Subject: Air-operated shut-off valve for our heating skids

Hello,

We build skids that circulate hot water, steam and light oils through process vessels. Each branch needs an air-operated on/off globe valve. If the air fails, the valve must open by itself, so that the vessel keeps its flow. We expect to buy 5,000 a year and want to pay about 190 euros each.

It bolts between DN15 PN25 flanges to EN 1092-1: 95 mm across, 16 mm thick, four 14 mm holes on a 65 mm circle. Face to face is 130 mm (EN 558 series 1). Our pilot unit screws on to two G1/4 ports 24 mm apart, one above the other. The upper feeds air and the lower is open to atmosphere. Fitters must be able to turn the ports to any side once the valve is bolted in.

The lines run at up to 16 bar and -5 to 160 °C, in rooms at 5 to 50 °C. We proof-test them at 24 bar with the valves fitted and open. The valve must shut tight against 16 bar when the pilot air has dropped to 5 bar, and stand 8 bar of air. Open, it should pass 2 m³/h of water for less than 1 bar of loss.

There is a walkway above, so nothing may stand more than 235 mm over the pipe's centreline. The pipe carries the valve, so please keep it under 3 kg.

The fluid must never get into our air lines, and a leak at the stem should show outside. Operators need to see whether the valve is open. Wearing seals must be renewable with the valve body left in the line.

Regards

---

**What has to push, and what has to let go**

Air shuts the valve and a spring opens it. The hardest closing case is 16 bar in the line with only 5 bar of air. The hardest case for the seat is the reverse: an empty line and 8 bar of air.

The seat opening is 15 mm, to suit the pipe, and seals out to 16.4 mm. With the flow entering under the disc, the fluid lifts it with π/4 × 16.4² × 1.6 = 338 N. Flow from above would help to close, but on loss of air it would hold the disc down with (211 − 50) mm² × 1.6 = 258 N, more than the 239 N of the return spring. The valve would then stay shut when it must open. So the flow enters below, and an arrow on the body says so.

**A piston between too weak and too strong**

To close, the piston must beat 338 N of fluid, 239 N of spring and an estimated 80 N of friction, 657 N in all. A 40 mm piston gives 1,257 mm² × 0.5 = 628 N at 5 bar, which is too little. A 50 mm piston gives 982 N and leaves 325 N on the seat. A 63 mm piston would also close, but at 8 bar on an empty line it would load the soft seal with about 19 MPa, against 11 MPa for the 50 mm one.

The return spring is 2.8 mm wire with 5.5 active coils, about 9.6 N/mm. It is pressed by 17 mm when open and 25 mm when shut, so it gives 163 N and 239 N.

The piston is bell-shaped and the spring stands inside it. A flat piston on the same spring would put its rim 25 mm higher, and the upper port and cover thread with it. That is more than the 23.5 mm that the height limit leaves.

**A seat that is soft, but cannot be crushed**

A metal disc needs lapping and much more force to be tight, so the disc carries a PTFE ring. It meets a lip 0.6 mm wide on the seat ring. At 5 bar of air the lip bears 325 N / 30 mm² = 11 MPa. Under overload the PTFE sinks until the whole land, about 117 mm², carries it. If the PTFE creeps by 0.5 mm, the disc's steel rim lands on the seat.

Under a flat disc, a stroke of 3.75 mm would open a gap as large as the seat's bore, but the washer that holds the PTFE hangs 1.6 mm lower and narrows it. The stroke is 8 mm, which lifts the washer well clear and also moves the indicator far enough to be seen.

**Body: thin cast walls, heavy flanges**

The way rises through the seat into a chamber wider than the 22 mm throat above it, then drops behind a dividing wall to the outlet. A cutter cannot reach that chamber, so the body is investment cast in 316L with 2.8 mm walls, solution annealed and quenched, then bored and threaded. At 24 bar the round wall sees 2.4 × 17.7 / 2.3 = 18 MPa where the outside grooves thin it.

Flanges cast in one piece would put 16 mm sections next to 2.8 mm walls, which invites shrinkage. They are forged, turned and butt-welded on, with 2.5 mm of wall on both sides of the seam.

**One thread to open for service**

The actuator stands on a nipple screwed M27 × 1.5 into the body's neck. Its collar lands on the neck, metal to metal, and squeezes the graphite gasket from 2 to 1.2 mm. The disc is 21.5 mm across and the seat ring 21.4, so both pass the 22 mm throat. A dog-point screw, M5, goes through the neck into the nipple and locks it. Without it, a hard pull on a stuck housing could open the nipple on hot fluid at about 35 N m. The screw's 3.5 mm point alone holds about 9.6 mm² × 300 MPa = 2.9 kN, or 39 N m at the thread. With the screw out, unscrewing the nipple brings out actuator, spindle and disc as one. The metal landing brings the same nipple back to the same place, so that its hole lines up again. A new nipple has to be drilled in place.

**Keeping fluid and air apart**

The 8 mm spindle runs through a PTFE wiper and two sets of V-rings, with a spring between the sets. This spring gives about 320 N. At 24 bar the fluid lifts the lower set with 104 mm² × 2.4 = 249 N, so the set stays down. Between the sets a 2.5 mm hole leads outside, below the actuator. What passes the lower set shows there and cannot build up pressure under the upper one.

A thin gland tube carries the actuator and leaves 29.5 mm bare between nipple and housing, which slows the heat on its way up.

**An actuator that turns, and a price that makes it plastic**

At 5,000 a year and this price, housing, cover, piston and filler are injection moulded in glass-filled PPS. Turned from stainless steel they would take much machining, and ports, ribs and spanner faces would each need further cuts. PPS serves to about 200 °C, above the line's 160 °C, but it softens from about 90 °C, so the housing's strength has yet to be worked out hot. The G1/4 threads are steel inserts moulded in, because plastic threads would not last under steel fittings.

Plastic creeps under a clamp, so two disc springs press the housing down on a steel support ring, with about 2.7 kN by estimate. At 8 bar the air lifts the housing with 1,963 mm² × 0.8 = 1,570 N, so it stays seated. A spanner on the housing's foot can still turn it all round.

A dark indicator on the spindle's tip stands 6.1 mm above the cover in a clear cap when the valve is open. It drops 1.9 mm below the cover's top when shut.

**Made and bought**

Seat ring, disc, spindle, nipple, gland tube, guide sleeve and support pieces are turned from stainless steel, and the wiper and seat seal from PTFE rod. Turning asks for thread reliefs and lead-in chamfers. The mouldings ask for draft. The cylinder's 0.6° changes its radius by only 0.04 mm either side of the middle of the seal's travel. V-rings, O-rings, piston seal, gasket, disc springs, bush, pin, snap ring, nut, lock screw and washers are catalogue parts.

**Putting it together**

Flanges are welded to the body and the tube to the nipple, and the seat ring is pressed in. The seal is riveted into the disc under its retainer, and the disc is pinned to the spindle. Wiper and spindle go into the nipple, then the packing, ring by ring. Snap ring, support ring, O-ring, housing and disc springs follow, and the guide sleeve loads springs and packing as it is tightened. Filler, return spring, support washer, piston, nut, indicator, cover and cap close the actuator. Then the whole unit is screwed into the body. Last, a 4 mm hole is drilled into the nipple through the neck's tapped hole, and the lock screw goes in.

**Check against the brief**

- Flanges and 130 mm face to face: met, with flanges 95 mm across, 16 mm thick and four 14 mm holes on 65 mm.
- G1/4 ports 24 mm apart: met.
- Height 235 mm: met, 211.5 mm to the top of the cap.
- Mass 3 kg: met, 2.4 kg calculated.
- Shut against 16 bar with 5 bar of air: met by calculation, with 325 N left. Friction and tightness are to be tested.
- Opens without air: the spring has 163 N at its weakest, against about 80 N of friction. To be tested.
- 24 bar proof test: body wall, at 18 MPa against a yield strength of about 200 MPa, and packing hold by calculation. To be tested.
- 8 bar of air: the clamp holds by estimate. A pressure test of housing and cover is to follow.
- 2 m³/h under 1 bar: the narrowest place, about 150 mm² behind the dividing wall, gives 3.7 m/s, or 0.07 bar of velocity head. To be tested.
- -5 to 160 °C: not shown. The model is specified for 5 to 140 °C only, so both ends are to be worked out and tested, above all the FKM packing rings in steam and the actuator's temperature. The rings need a grade rated for steam at 160 °C. Light oils suit FKM, PTFE and graphite.
- Leak shown outside and kept from the air: the hole between the packing sets is there for it. To be tested with the lower set leaking.
- Visible position: met from the side, 6.1 mm of indicator or none. From straight above, its end shows through the cap in both positions.
- Seals renewed in the line: missed if the walkway leaves only 235 mm. The body stays in the pipe, but the disc must rise about 50 mm to clear the neck, which brings the cap to 261 mm over the centreline. Before release, unit and neck must together lose 26 mm of height, unless the buyer can have the walkway lifted out above each valve.
- Ports turned in place: the housing turns all round, but this stays open until the guide sleeve has its lock. The torque, about 12 N m, is an estimate to be tested.
- 190 euros: not costed. Moulded actuator parts and catalogue seals serve it.

Weak spots remain. Held shut hot on high air pressure with an empty line, the PTFE creeps, and the disc is due for renewal once its rim lands. How soon that comes at 160 °C and 8 bar must be found by test before release. Turning the ports also loads the nipple and guide sleeve threads. The lock screw holds the nipple, by an estimate that is to be tested. The sleeve undoes at about 16 N m, also by estimate, so the spanner must not be forced. On a housing that has stuck, a hard pull could loosen the sleeve, and with it the housing's clamp and the packing. The sleeve needs a positive, removable lock before release. This has to be worked out from inside the cylinder, because the housing surrounds the tube there and turns on it. Only seal friction keeps the round spindle from turning, but a turn does no harm: disc, piston and indicator are round too, and the nut locks itself. The model still has the 26 mm of excess height, and it still lacks the lock on the guide sleeve.

design.py (build123d, millimetres) builds the pieces and their assembly, and ends with product, the parts list, where each made piece names the folder of its shop programs. Its other words: bodies: what moves as one, the first standing still; joins: how the copies of a body hold; joints: a tree, each at 0 in the pose drawn; holds_by: the pair that keeps a setting, or hand, or load; stops: copies that meet at the end of a range; springs: their two ends; order: each copy with the way it comes from, and how far; show: about six seconds of the product at work; stands: false if it is held, hung or bolted down; mounted: what a wall, door or bench holds; set: formed after fitting; yearly: how many are made in a year; spec: the ratings, loads, sizes and flows of such a product. Part 1 of 2:

FILE: design.py
"""Flanged pneumatic globe valve, DN15 PN25, normally open, with a 50 mm piston actuator."""
from math import cos, radians, sqrt, tan

from build123d import *


DRAFT = tan(radians(0.6))
EDGE, BREAK, CAST_STOCK = 0.5, 0.3, 0.8
LEAD_W, LEAD_L = 0.4, 1.2  # the cone that leads an O-ring or a press fit in
FINE, COARSE, STEM_PITCH = 1, 1.5, 0.8  # thread pitches
STROKE = 8

# Flanges: EN 1092-1 DN15 with serrated raised face B1; length to EN 558 series 1
LENGTH, PIPE_BORE, PIPE_D = 130, 18, 23
FLANGE_D, FLANGE_T, FLANGE_L, FLANGE_EDGE = 95, 16, 23, 1
FACE_D, FACE_H, HUB_D, HUB_R = 45, 2, 33, 3
BOLT_CIRCLE, BOLT_HOLE, BOLTS = 65, 14, 4
SERRATIONS, SERRATION_PITCH, SERRATION_DEEP = 16, 0.8, 0.05
AXIS_Z = FLANGE_D / 2

# Body; every name that ends in _Z is a height above the pipe axis
BODY_END = LENGTH / 2 - FLANGE_L
RUN_D, END_AF, END_ROUND, END_FROM, END_TO = 22.5, 27, 30.5, 15, 31
BOWL_D, BOWL_Z, BELLY_D, BELLY_Z, KEEL_ANGLE, KEEL_R = 36.5, -8, 42, 49, 38, 14
NECK_D, NECK_Z, TOP_Z = 32, 55, 75.5
GROOVES, GROOVE_W, GROOVE_DEEP = [24.5 + 4.5 * i for i in range(4)], 1.4, 0.5
WITNESS_Z, WITNESS_W, WITNESS_DEEP = 18.5, 0.8, 0.15  # the fine line under the grooves
LABEL_W, LABEL_Z, LABEL_PROUD = 14, 16, 0.3
ARROW_L, ARROW_W, ARROW_Z = 10, 7, 36  # the flow arrow on the far pad
ORIFICE, BODY_WALL, DIVIDER_D, DECK_Z, WELL_Z, BORE_DEEP = 15, 2.8, 21.8, 15.5, -4, 23
CHUTE_D, CHUTE_X = 17, 17.5
THROAT_D, LEDGE_Z, NECK_THREAD, NECK_TAPPED, SEAT_BORE, SEAT_BORE_Z = 22, 57, 27, 16, 18, 4.5

# Seat and disc: the lip seals; under overload the PTFE bears on the whole land, shut in between retainer and rim, and last the rim lands
SEAT_D, SEAT_H, SEAT_SPIGOT, SEAT_TIGHT = 21.4, 5, 7.5, 0.04
LIP_D, FLANK_D, FLANK_DROP = 16.4, 18, 0.15
DISC_D, DISC_H, RIM_BACK, SOCKET_D, SOCKET_DEEP = 21.5, 15.5, 0.35, 8.2, 10
SEAL_BORE, SEAL_D, SEAL_T, SEAL_TIGHT = 10.5, 19.5, 2.5, 0.09
STUD_D, STAKE_D, STAKE_H, WASHER_BORE, WASHER_D, WASHER_T = 7.3, 9, 1, 7.4, 14, 1.6  # DIN 125 washer
PIN_D, PIN_L, PIN_WALL, PIN_PLAY, PIN_UP = 3, 20, 0.6, 0.6, 5  # ISO 8752 as fitted, 3.3 or more when free
DISC_Z = DECK_Z + SEAT_H + STROKE
SPINDLE_Z = DISC_Z + DISC_H - SOCKET_DEEP

# Gland
NIPPLE_AF, NIPPLE_HEAD, TUBE_Z = 30, 5.3, 81.5
LOCK_THREAD, LOCK_L, LOCK_DOG_D, LOCK_DOG, LOCK_AF = 5, 8, 3.5, 2.5, 2.5  # ISO 4028 M5 x 8, locks the nipple in the neck
LOCK_Z, LOCK_TIP, LOCK_BORE = 69, 11.1, 4  # its height, its tip's distance from the spindle's axis, and the nipple's hole
TUBE_D, LEAK_D, LEAK_Z = 20, 2.5, 98
GASKET_D, GASKET_T = 25.2, 1.2  # as fitted: squeezed from 2 when the nipple lands on the neck
PILOT_H, TUBE_SPIGOT, TUBE_PLAY = 7.5, 5, 0.04
ROD_D, ROD_PLAY, ROD_HOLE, PACKING_D, TUBE_TAPPED = 8, 0.05, 8.5, 14, 11
WIPER_FLOOR, WIPER_H, WIPER_CONE, WIPER_BORE, WIPER_LIP, WIPER_LIP_H = -7, 10, 118, 8.1, 7.87, 1.5
VEE, VEE_RINGS, VEE_LIP, SHIM_T = 1.5, 3, 0.15, 1
SLEEVE_THREAD, SLEEVE_AF, SLEEVE_HEAD, SLEEVE_SHANK, SLEEVE_L = 16, 22, 5, 12, 18
SHOULDER_D, BUSH_D, BUSH_L = 18, 11, 12
WIRE_D, COLLAR_D, COLLAR_H = 2, 26, 2.5
CONE_D, CONE_BORE, CONE_T, CONE_RISE = 35.5, 18.3, 1.25, 0.4  # disc springs as fitted: pressed by 0.6, 2.7 kN the pair
NIPPLE_Z = LEDGE_Z + GASKET_T
NIPPLE_H, NIPPLE_STOP = TUBE_Z - NIPPLE_Z, TOP_Z - NIPPLE_Z
STACK_H = (VEE_RINGS + 3) * VEE

# Actuator
HOUSING_Z, FOOT_AF, FOOT_H, CUP_D, CUP_UP = 111, 29, 9, 53.5, 12
SEAM_D, SEAM_Z, SEAM_GAP = 59.5, 166, 0.2
SEAM_BAND, CAP_BAND = 3, 1.2  # straight bands where the gates are cut off
PORT_Z, PORT_PITCH, PORT_X, BOSS_D, BOSS_BLEND = 131, 24, 44, 21, 0.8
PORT_THREAD, PORT_LEAD, INSERT_FACE, INSERT_PROUD = 13.16, 1.337, 15.2, 0.2  # ISO 228 G1/4; a fitting's shoulder bears on the steel
INSERT_D, INSERT_L, INSERT_NECK, INSERT_GROOVE, DUCT_D, DUCT_OFF = 16, 15, 2, (7, 10), 2, 4.5
COVER_D, DOME_Z, CAP_Z = 61.8, 196, 200.5
PADS, PAD_AF, PAD_W, PAD_Z, PAD_R = 8, 62.5, 16, 169.5, 1.5
CAP_D, CAP_TOP_D, CAP_H, DISH_D = 32, 26.5, 11, 17
BORE, WALL, FLOOR_Z, RIM_Z, RIM_D, RIM_H, COVER_THREAD, COVER_THREAD_L = 50, 3, 125, 192.5, 55, 4, 57, 14
ROOF_T, RIB_T, RIB_Z = 4.2, 2.4, 187.5
CAP_THREAD, CAP_THREAD_L, CAP_NOSE_D, CAP_BORE = 20, 6.5, 15, 12.5  # the nose's O-ring passes inside the thread
PISTON_Z, PISTON_H, PISTON_RIM, PISTON_PLAY, PISTON_DECK, BELL_D, CROWN_T, CROWN_R = 145.5, 34.5, 9, 0.5, 4, 26, 4.5, 2
PISTON_ROOT, PISTON_GROOVE, PISTON_SEAL_W, PISTON_SEAL_D = 41, 3, 2.55, 51.1  # Z-profile seal 50 x 41, drawn free
FILLER_H, FILLER_POST, STEM_D, TIP_Z, FLATS_AF, FLATS_L = 11.5, 10, 5, 197, 3.5, 5
SUPPORT_BORE, SUPPORT_D, SUPPORT_T, SUPPORT_HUB, SUPPORT_RIM = 5.1, 24.5, 4.5, 18, 2.5
INDICATOR_D, INDICATOR_H, INDICATOR_TAPPED = 11, 19.5, 11
NUT_AF, NUT_H, PLATE_BORE, PLATE_D, PLATE_T = 8, 5.1, 5.5, 18, 2  # M5 to ISO 7042 and ISO 7094
SLEEVE_Z = FLOOR_Z + 2 * CONE_T + CONE_RISE
TUBE_L = FLOOR_Z - EDGE - TUBE_Z
CROWN_Z = PISTON_Z + PISTON_H - CROWN_T
NUT_Z = PISTON_Z + PISTON_H + PLATE_T
THREAD_Z = RIM_Z - RIM_H - COVER_THREAD_L
WIDEST = PAD_Z + PAD_W - PAD_R - SEAM_Z  # the cover's parting line
PORTS = [Location((-PORT_X, 0, PORT_Z - HOUSING_Z + i * PORT_PITCH), (0, 90, 0)) for i in range(2)]

# O-rings: bore, cord, depth of the room that they seal
COVER_RING, CAP_RING, TUBE_RING, STEM_RING = [(bore, 1.5, 1.15) for bore in (BORE, CAP_NOSE_D, TUBE_D, STEM_D)]
RING_W = 2  # that room's width
CAP_SOCKET = CAP_THREAD_L + EDGE
CAP_PLUG = CAP_SOCKET + LEAD_L + RING_W

# Coil springs, their ends ground: the packing spring outweighs 25 bar under the lower V-rings, and the bore keeps it off the spindle
PACKING_Z = NIPPLE_Z + WIPER_FLOOR + WIPER_H
PACKING_SPRING = {"wire": 2.5, "outer": 13.7, "active_coils": 7, "free_length": 38,
                  "fitted_length": SLEEVE_Z - SLEEVE_L - PACKING_Z - 2 * (STACK_H + SHIM_T)}
RETURN_SPRING = {"wire": 2.8, "outer": SUPPORT_D, "active_coils": 5.5, "free_length": 53.5,
                 "fitted_length": CROWN_Z - SUPPORT_RIM - FLOOR_Z - FILLER_H}


def section(*corners):
    """An upright sketch through corners (r, z), or (r, z, fillet radius)."""
    with BuildSketch(Plane.XZ) as sketch:
        with BuildLine():
            Polyline([c[:2] for c in corners], close=True)
        make_face()
        for r, z, radius in (c for c in corners if len(c) == 3):
            fillet(sketch.vertices().sort_by_distance((r, z, 0))[0], radius)
    return sketch.sketch


def male_thread(d, pitch, tip, shoulder):
    """Corners of a thread from its chamfered tip up to the relief under a shoulder."""
    r, root, relief = d / 2, d / 2 - 0.7 * pitch, shoulder - 1.5 * pitch
    return [(root, tip), (r, tip + 0.7 * pitch), (r, relief), (root, relief), (root, shoulder)]


def room(ring):
    """The radius of the wall that an O-ring seals against."""
    return ring[0] / 2 + ring[2]


def ring_mouth(ring, z, way):
    """Corners of the cone that leads an O-ring from a face at z into its bore."""
    return [(room(ring) + LEAD_W, z), (room(ring), z + way * LEAD_L)]


def belly_r(z):
    return (BOWL_D + (BELLY_D - BOWL_D) * (z - BOWL_Z) / (BELLY_Z - BOWL_Z)) / 2


def keel(tip, radius):
    """The vee in which the bowl runs down on to the pipe."""
    reach = (TOP_Z + 1 - tip) / tan(radians(KEEL_ANGLE))
    return section((0, tip, radius), (reach, TOP_Z + 1), (-reach, TOP_Z + 1))


def body_outside():
    with BuildPart() as labels:
        with BuildSketch(Plane.XZ):
            with Locations((0, BELLY_Z)):
                SlotOverall(2 * (BELLY_Z - LABEL_Z), LABEL_W, rotation=90)
        extrude(amount=BELLY_D, both=True)
        r = BELLY_D / 2 + LABEL_PROUD
        revolve(section((0, 0), (r, 0), (r, BELLY_Z - 1.5), (r - 2, BELLY_Z), (0, BELLY_Z)), Axis.Z, mode=Mode.INTERSECT)
        with BuildSketch(Plane.XZ.offset(-r - EDGE)), Locations((0, ARROW_Z)):
            Rectangle(ARROW_L / 2, ARROW_W / 3, align=(Align.MAX, Align.CENTER))
            Polygon((0, -ARROW_W / 2), (ARROW_L / 2, 0), (0, ARROW_W / 2), align=None)
        extrude(amount=2)
    with BuildPart() as ends:
        with BuildSketch(Plane.YZ.offset(END_FROM)):
            RegularPolygon(END_AF / 2, 6, major_radius=False, rotation=30)
        extrude(amount=BODY_END - END_FROM)
        revolve(section((END_FROM, 0), (END_FROM, END_AF / 2 - 1), (END_FROM + 2, END_ROUND / 2, 1), (END_TO - 3, END_ROUND / 2, 1),
                        (END_TO + 1, PIPE_D / 2, 1), (BODY_END, PIPE_D / 2), (BODY_END, 0)), Axis.X, mode=Mode.INTERSECT)
    with BuildPart() as body:
        lines = [(WITNESS_Z, WITNESS_W, WITNESS_DEEP), *((z, GROOVE_W, GROOVE_DEEP) for z in GROOVES)]
        grooves = [(belly_r(z) - deep * (side == 0), z + side * wide / 2) for z, wide, deep in lines for side in (-1, 0, 1)]
        revolve(section((0, BOWL_Z), (BOWL_D / 2, BOWL_Z), *grooves, (BELLY_D / 2, BELLY_Z, 2), (NECK_D / 2, NECK_Z, 2),
                        (NECK_D / 2, TOP_Z, 0.8), (0, TOP_Z)).rotate(Axis.Z, 90), Axis.Z)
        extrude(keel(BOWL_Z, KEEL_R), BELLY_D, both=True, mode=Mode.INTERSECT)
        fillet(body.edges().filter_by_position(Axis.Z, BOWL_Z, DECK_Z).filter_by(GeomType.LINE, reverse=True), 4)
        Cylinder(RUN_D / 2, 2 * END_TO, rotation=(0, -90, 0))
        fillet(body.edges(Select.NEW), 2)
        add([labels.part, ends.part, ends.part.mirror(Plane.YZ)])
    return body.part


def body_passages():
    """The cored way: inlet elbow, seat opening, chamber, and the chute behind the dividing wall down to the outlet"""
    r, top = ORIFICE / 2, BELLY_Z - 1.5
    throat, neck = THROAT_D / 2 - CAST_STOCK, (NECK_THREAD - COARSE) / 2 - CAST_STOCK
    with BuildPart() as chute:
        c = CHUTE_D / 2
        revolve(section((0, -c), (c, -c, c - EDGE), (c, CHUTE_X + 3), (0, CHUTE_X + 3)), Axis.Z)
    with BuildPart() as way:
        revolve(section((0, WELL_Z), (belly_r(WELL_Z) - BODY_WALL, WELL_Z, 2), (belly_r(top) - BODY_WALL, top, 2), (throat, NECK_Z + EDGE),
                        (throat, LEDGE_Z + CAST_STOCK), (neck, LEDGE_Z + CAST_STOCK), (neck, TOP_Z), (0, TOP_Z)).rotate(Axis.Z, 180), Axis.Z)
        extrude(keel(WELL_Z, KEEL_R - BODY_WALL), BELLY_D, both=True, mode=Mode.INTERSECT)
        with BuildSketch(Plane.YZ):
            Circle(r)
        extrude(amount=BODY_END)
        with Locations(Location((CHUTE_X, 0, 0), (0, -45, 0))):
            add(chute.part)
        with BuildSketch(Plane.XY.offset(DECK_Z + EDGE)) as deck:
            Circle(DIVIDER_D / 2)
            Rectangle(BELLY_D, BELLY_D, align=(Align.MAX, Align.CENTER))
            fillet(deck.vertices().filter_by(lambda v: abs(v.X) < 1 and abs(v.Y) < DIVIDER_D / 2 + 1), 1.5)
        extrude(amount=-2 * DECK_Z, mode=Mode.SUBTRACT)
        revolve(section((-BODY_END, 0), (-BODY_END, r), (r, r, r - EDGE), (r, 0)), Axis.X)
        revolve(section((0, 0), (r - EDGE, 0), (r + EDGE, r + 1), (r + EDGE, DISC_Z), (0, DISC_Z)), Axis.Z)
    return way.part


def make_body():
    seat, throat, core, neck = SEAT_BORE / 2, THROAT_D / 2, (NECK_THREAD - COARSE) / 2, NECK_THREAD / 2
    with BuildPart() as body:
        add(body_outside())
        add(body_passages(), mode=Mode.SUBTRACT)
        revolve(section((0, SEAT_BORE_Z), (seat, SEAT_BORE_Z), (seat, DECK_Z - BREAK), (seat + BREAK, DECK_Z), (throat, DECK_Z),
                        (throat, LEDGE_Z - BREAK), (throat + BREAK, LEDGE_Z), (core, LEDGE_Z), (core, TOP_Z - NECK_TAPPED),
                        (neck, TOP_Z - NECK_TAPPED), (neck, TOP_Z), (0, TOP_Z)), Axis.Z, mode=Mode.SUBTRACT)
        with Locations(Plane.YZ.offset(BODY_END), Plane.ZY.offset(BODY_END)):
            Hole(PIPE_BORE / 2, BORE_DEEP)
        with Locations(Plane.XZ.offset(BELLY_D / 2)), Locations((0, LOCK_Z)):
            Hole(LOCK_THREAD / 2, BELLY_D / 2)
    return body.part


FLANGE_FACE = [(PIPE_BORE / 2 + (i + 1) * SERRATION_PITCH / 2, i % 2 * SERRATION_DEEP) for i in range(2 * SERRATIONS + 1)]
FLANGE_FRONT = [(FACE_D / 2, 0), (FACE_D / 2 + 1.2, FACE_H), (FLANGE_D / 2 - FLANGE_EDGE, FACE_H), (FLANGE_D / 2, FACE_H + FLANGE_EDGE)]
FLANGE_BACK = [(FLANGE_D / 2, FLANGE_T - FLANGE_EDGE), (FLANGE_D / 2 - FLANGE_EDGE, FLANGE_T), (HUB_D / 2, FLANGE_T, HUB_R),
               (PIPE_D / 2, FLANGE_L - 1), (PIPE_D / 2, FLANGE_L)]


def make_flange():
    with BuildPart() as flange:
        revolve(section((PIPE_BORE / 2, 0), *FLANGE_FACE, *FLANGE_FRONT, *FLANGE_BACK, (PIPE_BORE / 2, FLANGE_L)), Axis.Z)
        with Locations((0, 0, FLANGE_T)), PolarLocations(BOLT_CIRCLE / 2, BOLTS, 180 / BOLTS):
            CounterSinkHole(BOLT_HOLE / 2, BOLT_HOLE / 2 + EDGE, counter_sink_angle=90)
    return flange.part


SEAT_R = (SEAT_BORE + SEAT_TIGHT) / 2
SEAT_BELOW = [(SEAT_R - LEAD_W, -SEAT_SPIGOT), (SEAT_R, LEAD_L - SEAT_SPIGOT), (SEAT_R, 0), (SEAT_D / 2, 0)]
SEAT_ABOVE = [(SEAT_D / 2, SEAT_H - FLANK_DROP), (FLANK_D / 2, SEAT_H - FLANK_DROP), (LIP_D / 2, SEAT_H)]
SEAT_INSIDE = [(ORIFICE / 2 + 0.1, SEAT_H), (ORIFICE / 2, SEAT_H - 0.1), (ORIFICE / 2, -SEAT_SPIGOT)]


def make_seat_ring():
    with BuildPart() as seat:
        revolve(section(*SEAT_BELOW, *SEAT_ABOVE, *SEAT_INSIDE), Axis.Z)
    return seat.part


STUD_L = WASHER_T + STAKE_H * (STAKE_D / STUD_D) ** 2
DISC_FACE = [(STUD_D / 2, 0), (SEAL_BORE / 2, 0), (SEAL_D / 2 - 1, RIM_BACK), (DISC_D / 2 - BREAK, RIM_BACK), (DISC_D / 2, RIM_BACK + EDGE)]


def make_disc(staked=True):
    """The retainer is riveted down on the steel hub inside the seal."""
    head = [(0, -WASHER_T - STAKE_H), (STAKE_D / 2, -WASHER_T - STAKE_H), (STAKE_D / 2, -WASHER_T), (STUD_D / 2, -WASHER_T)]
    with BuildPart() as disc:
        revolve(section(*(head if staked else [(0, -STUD_L), (STUD_D / 2, -STUD_L)]), *DISC_FACE,
                        (DISC_D / 2, DISC_H - 1), (DISC_D / 2 - 1, DISC_H), (0, DISC_H)), Axis.Z)
        add(make_ring(SEAL_BORE, SEAL_D, SEAL_T), mode=Mode.SUBTRACT)
        with Locations((0, 0, DISC_H)):
            Hole(SOCKET_D / 2, SOCKET_DEEP)
        with Locations((0, 0, DISC_H - SOCKET_DEEP + PIN_UP)):
            Cylinder(PIN_D / 2, 2 * DISC_D, rotation=(90, 0, 0), mode=Mode.SUBTRACT)
    return disc.part


def make_ring(bore, d, h):
    with BuildPart() as ring:
        with BuildSketch():
            Circle(d / 2)
            Circle(bore / 2, mode=Mode.SUBTRACT)
        extrude(amount=h)
    return ring.part


SEAL_R = (SEAL_D + SEAL_TIGHT) / 2
SEAL_OUTSIDE = [(SEAL_R - BREAK, SEAL_T), (SEAL_R, SEAL_T - EDGE), (SEAL_R, 0)]


def make_seat_seal():
    with BuildPart() as seal:
        revolve(section((SEAL_BORE / 2, SEAL_T), *SEAL_OUTSIDE, (SEAL_BORE / 2, 0)), Axis.Z)
    return seal.part


ROD_R, ROD_L, SPINDLE_L = (ROD_D - ROD_PLAY) / 2, CROWN_Z - SUPPORT_T - SPINDLE_Z, TIP_Z - SPINDLE_Z
STEM_THREAD_L = TIP_Z - NUT_Z + 2 * STEM_PITCH
SPINDLE_FOOT = [(ROD_R - 1.5, 0), (ROD_R, 1)]
SPINDLE_HEAD = [(ROD_R, ROD_L - 2), (ROD_R - EDGE, ROD_L), (STEM_D / 2, ROD_L), (STEM_D / 2, SPINDLE_L - 0.7), (STEM_D / 2 - 0.7, SPINDLE_L)]


def make_spindle():
    with BuildPart() as spindle:
        revolve(section((0, 0), *SPINDLE_FOOT, *SPINDLE_HEAD, (0, SPINDLE_L)), Axis.Z)
        with Locations((0, 0, PIN_UP)):
            Cylinder((PIN_D + PIN_PLAY) / 2, 2 * ROD_D, rotation=(90, 0, 0), mode=Mode.SUBTRACT)
        with Locations((0, 0, SPINDLE_L)), GridLocations(0, FLATS_AF + STEM_D, 1, 2):  # a spanner holds these against the nut
            Box(STEM_D, STEM_D, 2 * FLATS_L, mode=Mode.SUBTRACT)
    return spindle.part


def hexagon_chamfer(af, z, way):
    """Corners of the 18 degree chamfer on a hexagon's face at z, from that face outward."""
    out = af / 2 / cos(radians(30)) + 0.2
    return [(af / 2 - 0.2, z), (out, z + way * (out - af / 2 + 0.2) * tan(radians(18)))]


def wiper_cone(d, floor=0):
    """A corner on the cone by which the packing spring closes the wiper's lip on the spindle."""
    return d / 2, floor + (d - ROD_HOLE) / 2 / tan(radians(WIPER_CONE / 2))


PILOT_R, SOCKET_FLOOR = (THROAT_D - 0.1) / 2, NIPPLE_H - TUBE_SPIGOT
NIPPLE_NOSE = [(PILOT_R - EDGE, -PILOT_H), (PILOT_R, EDGE - PILOT_H), (PILOT_R, 0), (GASKET_D / 2, 0)]
NIPPLE_TIP = NIPPLE_STOP - NECK_TAPPED + 2.5 * COARSE  # clear of the tap's lead
NIPPLE_THREAD = [(GASKET_D / 2, NIPPLE_TIP), *male_thread(NECK_THREAD, COARSE, NIPPLE_TIP, NIPPLE_STOP)[1:]]
NIPPLE_COLLAR = [(NIPPLE_AF / 2 - 0.2, NIPPLE_STOP), *hexagon_chamfer(NIPPLE_AF, NIPPLE_H - NIPPLE_HEAD, 1)]
NIPPLE_INSIDE = [(TUBE_D / 2, NIPPLE_H), (TUBE_D / 2, SOCKET_FLOOR), (PACKING_D / 2 + LEAD_W, SOCKET_FLOOR), (PACKING_D / 2, SOCKET_FLOOR - LEAD_L),
                 wiper_cone(PACKING_D, WIPER_FLOOR)]


def make_nipple():
    with BuildPart() as nipple:
        revolve(section((ROD_HOLE / 2, -PILOT_H), *NIPPLE_NOSE, *NIPPLE_THREAD, *NIPPLE_COLLAR, *hexagon_chamfer(NIPPLE_AF, NIPPLE_H, -1)[::-1],
                        *NIPPLE_INSIDE, (ROD_HOLE / 2, WIPER_FLOOR)), Axis.Z)
        with BuildSketch():
            RegularPolygon(NIPPLE_AF / 2, 6, major_radius=False)
        extrude(amount=NIPPLE_H, both=True, mode=Mode.INTERSECT)
        with Locations(Plane.XZ.offset(NECK_D / 2)), Locations((0, LOCK_Z - NIPPLE_Z)):
            Hole(LOCK_BORE / 2, NECK_D / 2 - LOCK_TIP)  # drilled through the neck once the nipple is tight
    return nipple.part


WIPER_OUTSIDE = [wiper_cone(ROD_HOLE), wiper_cone(PACKING_D - ROD_PLAY), ((PACKING_D - ROD_PLAY) / 2, WIPER_H)]
WIPER_INSIDE = [(WIPER_BORE / 2, WIPER_H), (WIPER_BORE / 2, WIPER_LIP_H + EDGE), (WIPER_LIP / 2, WIPER_LIP_H), (WIPER_LIP / 2, 0)]


def make_wiper():
    with BuildPart() as wiper:
        revolve(section(*WIPER_OUTSIDE, *WIPER_INSIDE), Axis.Z)
    return wiper.part


TUBE_R, TUBE_CORE, CORE_END = (TUBE_D - TUBE_PLAY) / 2, (SLEEVE_THREAD - FINE) / 2, TUBE_L - TUBE_TAPPED - 1.6 * FINE
TUBE_FOOT = [(TUBE_R - EDGE, -TUBE_SPIGOT), (TUBE_R, EDGE - TUBE_SPIGOT)]
TUBE_HEAD = [(TUBE_R, TUBE_L - 1.5), (TUBE_R - EDGE, TUBE_L)]
TUBE_INSIDE = [(TUBE_CORE, TUBE_L), (TUBE_CORE, CORE_END), (PACKING_D / 2, CORE_END - 1.5)]
WIRE_Z = HOUSING_Z + WIRE_D / 2


def make_gland_tube():
    with BuildPart() as tube:
        revolve(section((PACKING_D / 2, -TUBE_SPIGOT), *TUBE_FOOT, *TUBE_HEAD, *TUBE_INSIDE), Axis.Z)
        with Locations((0, 0, TUBE_L)):
            Hole(SLEEVE_THREAD / 2, TUBE_TAPPED)
        with Locations((0, 0, WIRE_Z - TUBE_Z)):
            Torus(TUBE_D / 2, WIRE_D / 2, mode=Mode.SUBTRACT)  # groove for the DIN 7993 ring
        with Locations(Plane.XZ.offset(TUBE_D / 2)), Locations((0, LEAK_Z - TUBE_Z)):
            Hole(LEAK_D / 2, TUBE_D / 2)
    return tube.part


SLEEVE_STOP = TUBE_Z + TUBE_L - SLEEVE_Z
SLEEVE_NOSE = [(PACKING_D / 2 - 0.1 - EDGE, -SLEEVE_L), (PACKING_D / 2 - 0.1, EDGE - SLEEVE_L), (PACKING_D / 2 - 0.1, -SLEEVE_SHANK)]
SLEEVE_SCREW = male_thread(SLEEVE_THREAD, FINE, -SLEEVE_SHANK, SLEEVE_STOP)
SLEEVE_SHOULDER = [(SHOULDER_D / 2, SLEEVE_STOP), (SHOULDER_D / 2, 0)]
BUSH_SEAT = [(BUSH_D / 2 + BREAK, SLEEVE_HEAD), (BUSH_D / 2, SLEEVE_HEAD - 1), (BUSH_D / 2, SLEEVE_HEAD - BUSH_L), (ROD_HOLE / 2, SLEEVE_HEAD - BUSH_L)]


def make_guide_sleeve():
    with BuildPart() as sleeve:
        crown, corner = hexagon_chamfer(SLEEVE_AF, SLEEVE_HEAD, -1)
        revolve(section((ROD_HOLE / 2, -SLEEVE_L), *SLEEVE_NOSE, *SLEEVE_SCREW, *SLEEVE_SHOULDER, (corner[0], 0), corner, crown, *BUSH_SEAT), Axis.Z)
        with BuildSketch():
            RegularPolygon(SLEEVE_AF / 2, 6, major_radius=False)
        extrude(amount=SLEEVE_L, both=True, mode=Mode.INTERSECT)
    return sleeve.part


COLLAR_CONE = WIRE_D / sqrt(2)
COLLAR_INSIDE = [(TUBE_D / 2 + COLLAR_CONE, 0), (TUBE_D / 2 + 0.1, COLLAR_CONE - 0.1), (TUBE_D / 2 + 0.1, COLLAR_H + LEAD_L)]
COLLAR_NOSE = room(TUBE_RING) - 0.1  # holds the O-ring beyond the housing's lead-in


def make_support_ring():
    with BuildPart() as ring:
        revolve(section(*COLLAR_INSIDE, (COLLAR_NOSE, COLLAR_H + LEAD_L), (COLLAR_NOSE, COLLAR_H), (COLLAR_D / 2, COLLAR_H), (COLLAR_D / 2, 0)), Axis.Z)
    return ring.part


def make_port_insert():
    with BuildPart() as insert:
        add(make_ring(PORT_THREAD, INSERT_D, INSERT_L))  # its knurl is drawn plain
        for start, end in ((0, INSERT_NECK), INSERT_GROOVE):
            with Locations((0, 0, start)):
                add(make_ring(INSERT_FACE, BOSS_D, end - start), mode=Mode.SUBTRACT)
    return insert.part


def bore_r(z):
    """The cylinder has its nominal bore at the middle of the piston seal's travel."""
    return BORE / 2 + (z - PISTON_Z - (PISTON_RIM - STROKE) / 2) * DRAFT


def housing_inside():
    floor, rim, ledge = FLOOR_Z - HOUSING_Z, RIM_Z - HOUSING_Z, WIRE_D / 2 + COLLAR_H
    collar, tube, pocket = COLLAR_D / 2 + 0.1, TUBE_D / 2 + 0.1, LEAD_L + RING_W
    with BuildPart() as hollow:  # cores out the root of the lower boss
        revolve(section((CONE_D / 2 + 2.5, 0), (bore_r(HOUSING_Z) - 0.1, 0), (bore_r(RIM_Z) - 0.1, rim), (CONE_D / 2, rim)), Axis.Z)
        with Locations(PORTS[0]):
            Cylinder(INSERT_FACE / 2, 2 * PORT_X, mode=Mode.INTERSECT)
    with BuildPart() as inside:
        revolve(section((0, 0), (collar + ledge * DRAFT, 0), (collar, ledge), *ring_mouth(TUBE_RING, ledge, 1), (room(TUBE_RING), ledge + pocket),
                        (tube + 0.1, ledge + pocket), (tube, floor), (bore_r(FLOOR_Z), floor, 5), (bore_r(RIM_Z - pocket), rim - pocket - EDGE),
                        (room(COVER_RING), rim - pocket), *ring_mouth(COVER_RING, rim, -1)[::-1], (0, rim)), Axis.Z)
        add(hollow.part)
        with BuildSketch(Plane.XY.offset(floor)), PolarLocations(FOOT_AF / 2 - 1.2, 6, 30):
            Circle(1.3)
        extrude(amount=-7.5, taper=1)
    return inside.part


def make_housing():
    seam, start, rim, r = SEAM_Z - HOUSING_Z - SEAM_GAP, THREAD_Z - HOUSING_Z, RIM_Z - HOUSING_Z, COVER_THREAD / 2
    with BuildPart() as housing:
        revolve(section((0, FOOT_H - 3), (CUP_D / 2, CUP_UP, 7), (SEAM_D / 2, seam - SEAM_BAND), (SEAM_D / 2, rim), (0, rim)), Axis.Z)
        with BuildSketch(*[Plane(port).offset(INSERT_PROUD) for port in PORTS]):
            Circle(BOSS_D / 2)
        extrude(amount=PORT_X - WALL, taper=-1)
        fillet(housing.edges(Select.NEW), BOSS_BLEND)
        fillet(housing.edges().group_by(Axis.X)[0], EDGE)
        split(bisect_by=Plane.XY.offset(seam), keep=Keep.BOTTOM)
        revolve(section((0, seam), (r - 0.1, seam), (r - 0.1, start), (r, start), (r, rim - RIM_H - 1), (RIM_D / 2, rim - RIM_H), (RIM_D / 2, rim, BREAK),
                        (0, rim)), Axis.Z)
        with BuildSketch() as foot:
            RegularPolygon(FOOT_AF / 2, 6, major_radius=False, rotation=30)
            fillet(foot.vertices(), 1)
        extrude(amount=CUP_UP)
        add(housing_inside(), mode=Mode.SUBTRACT)
        for port, side in zip(PORTS, (0, -1)):
            with Locations(port):
                add(make_port_insert(), mode=Mode.SUBTRACT)
                Cylinder(PORT_THREAD / 2, 2 * INSERT_L, mode=Mode.SUBTRACT)
            with BuildSketch(Plane(port).offset(INSERT_L)), Locations((side * DUCT_OFF, 0)):
                Circle(DUCT_D / 2)
            extrude(amount=2 * WALL, taper=1, mode=Mode.SUBTRACT)
    return housing.part


def make_filler():
    """Seats the return spring and shuts the guide bush in."""
    skirt, post, top = CONE_D / 2 + 0.3, RETURN_SPRING["outer"] / 2 - RETURN_SPRING["wire"] - 0.3, FILLER_H + FILLER_POST
    wall = WALL - EDGE
    with BuildPart() as filler:
        revolve(section((skirt, 0), (skirt + 1.6, 0), (skirt + 1.4, FILLER_H, 3), (post, FILLER_H), (post - EDGE, top, 1),
                        (post - wall + 0.2, top), (post - wall, FILLER_H, 0.6), (ROD_HOLE / 2 + 0.3, FILLER_H),
                        (ROD_HOLE / 2 + 0.3, FILLER_H - wall), (skirt - 0.2, FILLER_H - wall, 1)), Axis.Z)
    return filler.part


SUPPORT_BELOW = [(SUPPORT_HUB / 2 - EDGE, -SUPPORT_T), (SUPPORT_HUB / 2, EDGE - SUPPORT_T), (SUPPORT_HUB / 2, -SUPPORT_RIM), (SUPPORT_D / 2, -SUPPORT_RIM)]
SUPPORT_ABOVE = [(SUPPORT_D / 2, -0.8), (BELL_D / 2 - CROWN_R, 0)]


def make_support_washer():
    """Carries the piston's crown out to its fillet, and seats the return spring."""
    with BuildPart() as washer:
        revolve(section((SUPPORT_BORE / 2, -SUPPORT_T), *SUPPORT_BELOW, *SUPPORT_ABOVE, (SUPPORT_BORE / 2, 0)), Axis.Z)
    return washer.part


PISTON_HOLE = STEM_D + 0.2


def make_piston():
    r, root, land = (BORE - PISTON_PLAY) / 2, PISTON_ROOT / 2, (PISTON_RIM - PISTON_GROOVE) / 2
    bell, deck, crown, pocket = BELL_D / 2, PISTON_RIM - PISTON_DECK, PISTON_H - CROWN_T, PISTON_H - LEAD_L - RING_W
    with BuildPart() as piston:
        revolve(section((root - 2.5, 0), (r, 0), (r, land), (root, land, EDGE), (root, PISTON_RIM - land, EDGE), (r, PISTON_RIM - land),
                        (r, PISTON_RIM), (bell + WALL + 1, PISTON_RIM, 2), (bell + WALL + EDGE, PISTON_H, 4), *ring_mouth(STEM_RING, PISTON_H, -1),
                        (room(STEM_RING), pocket), (PISTON_HOLE / 2, pocket), (PISTON_HOLE / 2, crown), (bell, crown, CROWN_R),
                        (bell + EDGE, deck, 3), (root - 2.7, deck, 1.2)), Axis.Z)
    return piston.part


def make_piston_seal():
    a, b, h = PISTON_ROOT / 2, PISTON_SEAL_D / 2, PISTON_SEAL_W / 2
    half = [(a, -EDGE), (a + 0.7, -h), (a + 1.4, -h), (a + 1.8, 0), (a + 2.2, -h), (b - 0.7, -h), (b, -EDGE)]
    with BuildPart() as seal:
        revolve(section(*half, *[(a + b - r, -z) for r, z in half]), Axis.Z)
    return seal.part


def make_indicator():
    r = INDICATOR_D / 2
    with BuildPart() as indicator:
        revolve(section((STEM_D / 2, 0), (r, 0), (r - 0.3, INDICATOR_H, 0.8), (r - 2, INDICATOR_H), (r - 2.3, INDICATOR_TAPPED + 2, 1),
                        (0, INDICATOR_TAPPED + 2), (0, INDICATOR_TAPPED), (STEM_D / 2, INDICATOR_TAPPED)), Axis.Z)
    return indicator.part


def cover_inside():
    rim, top, stop, r = RIM_Z - SEAM_Z, CAP_Z - SEAM_Z, NUT_Z - SEAM_Z, COVER_THREAD / 2
    lip, nose, pilot = COVER_RING[0] / 2, room(COVER_RING) - 0.2, RIM_D / 2 + 0.25
    boss, under = CAP_THREAD / 2 + WALL, top - CAP_PLUG - EDGE - WALL
    with BuildPart() as inside:
        revolve(section((0, 0), (r + 0.15, 0), (r, THREAD_Z - SEAM_Z + 2), (r, rim - RIM_H), (pilot, rim - RIM_H + 1), (pilot, rim, EDGE),
                        (nose, rim), (nose, rim - LEAD_L), (lip, rim - LEAD_L), (lip, rim - RIM_H), (lip - LEAD_W, under), (lip - 2, under),
                        (lip - 2.2, top - ROOF_T - 2, 1.5), (CAP_D / 2, top - ROOF_T), (boss, top - ROOF_T, 2), (boss - EDGE, under, 1),
                        (PLATE_D / 2 + 1, under, 1), (PLATE_D / 2 + EDGE, stop), (0, stop)).rotate(Axis.Z, 180 / PADS), Axis.Z)
        with BuildSketch(Plane.XY.offset(RIB_Z - SEAM_Z)), PolarLocations((boss + lip) / 2 - 1, PADS):  # ribs carry the opening stop
            Rectangle(lip - boss - 0.5, RIB_T)
        extrude(amount=CAP_Z - RIB_Z, taper=-1, mode=Mode.SUBTRACT)
    return inside.part


def make_cover():
    top, socket, ledge = CAP_Z - SEAM_Z, CAP_Z - SEAM_Z - CAP_SOCKET, CAP_Z - SEAM_Z - CAP_PLUG - EDGE
    with BuildPart() as pad:
        with BuildSketch(Plane((PAD_AF / 2, 0, WIDEST + PAD_R), (0, -1, 0), (1, 0, -DRAFT))) as face:
            Trapezoid(PAD_W, PAD_W, 89, align=(Align.CENTER, Align.MIN))
            fillet(face.vertices(), PAD_R)
        extrude(amount=-2 * WALL)
        fillet(pad.faces().sort_by(Axis.X)[-1].edges(), 0.3)
    with BuildPart() as cover:
        revolve(section((0, 0), (SEAM_D / 2, 0), (COVER_D / 2, WIDEST), (COVER_D / 2 - 0.2, DOME_Z - SEAM_Z, 8),
                        (CAP_D / 2, top), (0, top)).rotate(Axis.Z, 180 / PADS), Axis.Z)
        with PolarLocations(0, PADS):
            add(pad.part)
        add(cover_inside(), mode=Mode.SUBTRACT)
        revolve(section((0, top), (CAP_THREAD / 2, top), (CAP_THREAD / 2, socket), *ring_mouth(CAP_RING, socket, -1), (room(CAP_RING), ledge),
                        (CAP_BORE / 2 + 0.2, ledge), (CAP_BORE / 2, NUT_Z - SEAM_Z), (0, NUT_Z - SEAM_Z)), Axis.Z, mode=Mode.SUBTRACT)
    return cover.part


def make_clear_cap():
    r, roof, land = CAP_THREAD / 2, CAP_H - WALL, room(CAP_RING) - 0.1
    with BuildPart() as cap:
        revolve(section((0, CAP_H - EDGE), (DISH_D / 2 - EDGE, CAP_H - EDGE), (DISH_D / 2, CAP_H), (CAP_TOP_D / 2, CAP_H, 1.5), (CAP_D / 2, CAP_BAND),
                        (CAP_D / 2, 0), (CAP_D / 2 - 2, 0), (CAP_TOP_D / 2 - 1.2, roof, 0.6), (r + 0.2, roof, 0.6), (r, 0), (r, 1 - CAP_THREAD_L), (r - 1, -CAP_THREAD_L),
                        (land, -CAP_THREAD_L), (land, RING_W - CAP_PLUG), (CAP_NOSE_D / 2, RING_W - CAP_PLUG), (CAP_NOSE_D / 2, BREAK - CAP_PLUG),
                        (CAP_NOSE_D / 2 - BREAK, -CAP_PLUG), (CAP_BORE / 2, -CAP_PLUG), (CAP_BORE / 2 - 0.2, roof, 1), (0, roof)), Axis.Z)
    return cap.part


def make_spring(spring):
    return make_ring(spring["outer"] - 2 * spring["wire"], spring["outer"], spring["fitted_length"])


def make_o_ring(ring):
    with BuildPart() as o_ring:
        Torus((ring[0] + ring[1]) / 2, ring[1] / 2)
    return o_ring.part


def make_chevron(under, over, h, lip):
    """A packing ring with a vee of depth under and a ridge of height over; its lips are drawn free."""
    a, b = ROD_D / 2 + ROD_PLAY, PACKING_D / 2 - ROD_PLAY
    with BuildPart() as ring:
        revolve(section((ROD_D / 2 - lip, 0), ((a + b) / 2, under), (PACKING_D / 2 + lip, 0),
                        (b, h), ((a + b) / 2, h + over), (a, h)), Axis.Z)
    return ring.part


def make_disc_spring():
    with BuildPart() as spring:
        revolve(section((CONE_D / 2, 0), (CONE_D / 2, CONE_T), (CONE_BORE / 2, CONE_T + CONE_RISE), (CONE_BORE / 2, CONE_RISE)), Axis.Z)
    return spring.part


def make_snap_ring():
    with BuildPart() as ring:
        with BuildSketch(Plane.XZ), Locations((TUBE_D / 2, 0)):
            Circle(WIRE_D / 2)
        revolve(axis=Axis.Z, revolution_arc=340)
    return ring.part


def make_pin():
    with BuildPart() as pin:
        Cylinder(PIN_D / 2, PIN_L, align=(Align.CENTER, Align.CENTER, Align.MIN))
        chamfer(pin.edges().filter_by(GeomType.CIRCLE), 0.3)
        with BuildSketch():
            Circle(PIN_D / 2 - PIN_WALL)
            Rectangle(PIN_D, 0.2, align=(Align.MIN, Align.CENTER))
        extrude(amount=PIN_L, mode=Mode.SUBTRACT)
    return pin.part


def make_nut():
    with BuildPart() as nut:
        with BuildSketch():
            RegularPolygon(NUT_AF / 2, 6, major_radius=False)
        extrude(amount=NUT_H)
        revolve(section((STEM_D / 2, 0), *hexagon_chamfer(NUT_AF, 0, 1), *hexagon_chamfer(NUT_AF, NUT_H, -1)[::-1], (STEM_D / 2, NUT_H)),
                Axis.Z, mode=Mode.INTERSECT)
    return nut.part


def make_lock_screw():
    r, dog = LOCK_THREAD / 2, LOCK_DOG_D / 2
    with BuildPart() as screw:
        revolve(section((0, 0), (dog, 0), (dog, LOCK_DOG), (r, LOCK_DOG), (r, LOCK_L), (0, LOCK_L)), Axis.Z)
        with BuildSketch(Plane.XY.offset(LOCK_L)):
            RegularPolygon(LOCK_AF / 2, 6, major_radius=False)
        extrude(amount=-LOCK_AF, mode=Mode.SUBTRACT)
    return screw.part


def at(z, turn=0):
    return Location((0, 0, AXIS_Z + z), (0, 0, turn))

if __name__ == "__main__":
    stacks = [at(PACKING_Z), at(SLEEVE_Z - SLEEVE_L) * Rot(180, 0, 0)]
    assembly = Compound(children=[
        at(0) * make_body(),  # Body-1
        *[Location((side * LENGTH / 2, 0, AXIS_Z), (0, -90 * side, 0)) * make_flange() for side in (-1, 1)],  # Flange
        at(DECK_Z) * make_seat_ring(),  # Seat ring-1
        at(DISC_Z) * make_disc(),  # Disc-1
        at(DISC_Z) * make_seat_seal(),  # Seat seal-1
        at(DISC_Z - WASHER_T) * make_ring(WASHER_BORE, WASHER_D, WASHER_T),  # Seal retainer-1
        Location((0, PIN_L / 2, AXIS_Z + SPINDLE_Z + PIN_UP), (90, 0, 0)) * make_pin(),  # Cross pin-1
        at(SPINDLE_Z) * make_spindle(),  # Spindle-1
        at(LEDGE_Z) * make_ring(THROAT_D, GASKET_D, GASKET_T),  # Body gasket-1
        at(NIPPLE_Z) * make_nipple(),  # Nipple-1
        Location((0, -LOCK_TIP, AXIS_Z + LOCK_Z), (90, 0, 0)) * make_lock_screw(),  # Lock screw-1
        at(NIPPLE_Z + WIPER_FLOOR) * make_wiper(),  # Wiper-1
        at(TUBE_Z, -125) * make_gland_tube(),  # Gland tube-1
        *[s * make_chevron(0, VEE, VEE, -0.05) for s in stacks],  # Spreader ring
        *[s * Pos(0, 0, i * VEE) * make_chevron(VEE, VEE, VEE, 0) for s in stacks for i in (1, 3)],  # PTFE V-ring
        *[s * Pos(0, 0, 2 * VEE) * make_chevron(VEE, VEE, VEE, VEE_LIP) for s in stacks],  # Rubber V-ring
        *[s * Pos(0, 0, STACK_H - 2 * VEE) * make_chevron(VEE, 0, 2 * VEE, -0.05) for s in stacks],  # Backing ring
        *[s * Pos(0, 0, STACK_H) * make_ring(ROD_D + 0.1, PACKING_D - 0.1, SHIM_T) for s in stacks],  # Packing washer
        at(PACKING_Z + STACK_H + SHIM_T) * make_spring(PACKING_SPRING),  # Packing spring-1
        at(WIRE_Z) * make_snap_ring(),  # Snap ring-1
        at(WIRE_Z) * make_support_ring(),  # Support ring-1
        at(WIRE_Z + COLLAR_H + LEAD_L + RING_W / 2) * make_o_ring(TUBE_RING),  # Tube O-ring-1
        at(HOUSING_Z) * make_housing(),  # Housing-1
        *[at(HOUSING_Z) * port * make_port_insert() for port in PORTS],  # Port insert
        *[at(FLOOR_Z + i * CONE_T) * make_disc_spring() for i in range(2)],  # Disc spring
        at(SLEEVE_Z) * make_guide_sleeve(),  # Guide sleeve-1
        at(SLEEVE_Z + SLEEVE_HEAD - BUSH_L) * make_ring(ROD_D, BUSH_D + 0.04, BUSH_L),  # Guide bush-1
        at(FLOOR_Z) * make_filler(),  # Filler-1
        at(FLOOR_Z + FILLER_H) * make_spring(RETURN_SPRING),  # Return spring-1
        at(CROWN_Z) * make_support_washer(),  # Support washer-1
        at(PISTON_Z + PISTON_H - LEAD_L - RING_W / 2) * make_o_ring(STEM_RING),  # Spindle O-ring-1
        at(PISTON_Z) * make_piston(),  # Piston-1
        at(PISTON_Z + PISTON_RIM / 2) * make_piston_seal(),  # Piston seal-1
        at(NUT_Z - PLATE_T) * make_ring(PLATE_BORE, PLATE_D, PLATE_T),  # Piston washer-1
        at(NUT_Z) * make_nut(),  # Piston nut-1
        at(NUT_Z + NUT_H) * make_indicator(),  # Indicator-1
        at(RIM_Z - LEAD_L - RING_W / 2) * make_o_ring(COVER_RING),  # Cover O-ring-1
        at(SEAM_Z, 180 / PADS) * make_cover(),  # Cover-1
        at(CAP_Z - CAP_PLUG + RING_W / 2) * make_o_ring(CAP_RING),  # Cap O-ring-1
        at(CAP_Z) * make_clear_cap(),  # Clear cap-1
    ])


def thread(male, d, pitch, start, end):
    return {"male": male, "d": d, "pitch": pitch, "from": [0, 0, start], "to": [0, 0, end]}


def made(folder, material, finish, *threads):
    return {"folder": folder, "material": material, "finish": finish, "threads": list(threads)}


def o_ring(ring):
    return {"bought": f"ORING {ring[0]}x{ring[1]}", "material": "rubber FKM", "finish": "black rubber"}


def put(way, travel, *copies):
    return [{"put": [copy], "from": way, "travel": travel} for copy in copies]


def group(name, first, *steps):
    return {"group": name, "steps": [{"put": [first]}, *steps]}


ABOVE, BELOW = [0, 0, 1], [0, 0, -1]
STEEL, BLACK = "stainless steel", "#26242b plastic"
product = {
    "name": "Pneumatic globe valve, flanged DN15, normally open",
    "yearly": 5000,
    "pieces": {
        "Body": made("body", "stainless steel 316L", STEEL, thread(False, NECK_THREAD, COARSE, TOP_Z, TOP_Z - NECK_TAPPED),
                     thread(False, LOCK_THREAD, STEM_PITCH, 0, 0) | {"from": [0, -NECK_D / 2, LOCK_Z], "to": [0, -NECK_THREAD / 2, LOCK_Z]}),
        "Flange": made("flange", "stainless steel 316L", STEEL),
        "Seat ring": made("seat_ring", "stainless steel 316", STEEL),
        "Disc": made("disc", "stainless steel 316", STEEL) | {"set": True},
        "Seat seal": made("seat_seal", "PTFE", "white plastic"),
        "Spindle": made("spindle", "stainless steel 316", STEEL, thread(True, STEM_D, STEM_PITCH, SPINDLE_L, SPINDLE_L - STEM_THREAD_L)),
        "Nipple": made("nipple", "stainless steel 316", STEEL, thread(True, NECK_THREAD, COARSE, NIPPLE_THREAD[0][1], NIPPLE_THREAD[2][1])),
        "Wiper": made("wiper", "PTFE", "white plastic"),
        "Gland tube": made("gland_tube", "stainless steel 316L", "polished stainless steel",
                           thread(False, SLEEVE_THREAD, FINE, TUBE_L, TUBE_L - TUBE_TAPPED)),
        "Packing spring": made("packing_spring", "stainless spring steel 301", STEEL),
        "Support ring": made("support_ring", "stainless steel 304", STEEL),
        "Guide sleeve": made("guide_sleeve", "stainless steel 303", STEEL, thread(True, SLEEVE_THREAD, FINE, -SLEEVE_SHANK, SLEEVE_SCREW[2][1])),
        "Port insert": made("port_insert", "stainless steel 303", STEEL, thread(False, PORT_THREAD, PORT_LEAD, 0, INSERT_L)),
        "Housing": made("housing", "PPS-GF40", BLACK, thread(True, COVER_THREAD, COARSE, RIM_Z - RIM_H - HOUSING_Z, THREAD_Z - HOUSING_Z)),
        "Filler": made("filler", "PPS-GF40", BLACK),
        "Return spring": made("return_spring", "stainless spring steel 301", STEEL),
        "Support washer": made("support_washer", "stainless steel 303", STEEL),
        "Piston": made("piston", "PPS-GF40", BLACK),
        "Indicator": made("indicator", "PPS-GF40", "dark grey plastic", thread(False, STEM_D, STEM_PITCH, 0, INDICATOR_TAPPED)),
        "Cover": made("cover", "PPS-GF40", BLACK, thread(False, COVER_THREAD, COARSE, THREAD_Z - SEAM_Z + 2, RIM_Z - RIM_H - SEAM_Z),
                      thread(False, CAP_THREAD, COARSE, CAP_Z - SEAM_Z, CAP_Z - SEAM_Z - CAP_SOCKET)),
        "Clear cap": made("clear_cap", "PSU", "clear", thread(True, CAP_THREAD, COARSE, -CAP_THREAD_L, 0)),
        "Seal retainer": {"bought": "washer DIN 125 A 7.4 x 14 x 1.6", "material": "stainless steel 316", "finish": STEEL},
        "Cross pin": {"bought": f"slotted spring pin ISO 8752 {PIN_D} x {PIN_L}", "material": "stainless spring steel 301", "finish": STEEL},
        "Lock screw": {"bought": f"set screw with dog point ISO 4028 M{LOCK_THREAD} x {LOCK_L}", "material": "stainless steel 316", "finish": STEEL,
                       "threads": [thread(True, LOCK_THREAD, STEM_PITCH, LOCK_DOG, LOCK_L)]},
        "Body gasket": {"bought": "graphite sealing ring 22 x 25.2 x 2, foil of density 1.0", "material": "graphite", "finish": "dark grey plastic"},
        "Spreader ring": {"bought": "male adapter for V-packing 8 x 14", "material": "PTFE", "finish": "white plastic"},
        "PTFE V-ring": {"bought": "V-packing ring 8 x 14, PTFE", "material": "PTFE", "finish": "white plastic"},
        "Rubber V-ring": {"bought": "V-packing ring 8 x 14, FKM", "material": "rubber FKM", "finish": "black rubber"},
        "Backing ring": {"bought": "female adapter for V-packing 8 x 14", "material": "PTFE", "finish": "white plastic"},
        "Packing washer": {"bought": "shim DIN 988 8 x 14 x 1", "material": "stainless steel 304", "finish": STEEL},
        "Snap ring": {"bought": "round wire snap ring DIN 7993 A20", "material": "stainless spring steel 301", "finish": STEEL},
        "Disc spring": {"bought": "disc spring DIN 2093 B 35.5", "material": "stainless spring steel 301", "finish": STEEL},
        "Guide bush": {"bought": "sintered bush ISO 2795 8 x 11 x 12", "material": "sintered bronze", "finish": "bronze"},
        "Piston washer": {"bought": "large washer ISO 7094 5.5 x 18 x 2", "material": "stainless steel 304", "finish": STEEL},
        "Piston nut": {"bought": "all-metal lock nut ISO 7042 M5", "material": "stainless steel 304", "finish": STEEL,
                       "threads": [thread(False, STEM_D, STEM_PITCH, 0, NUT_H)]},
        "Tube O-ring": o_ring(TUBE_RING),
        "Spindle O-ring": o_ring(STEM_RING),
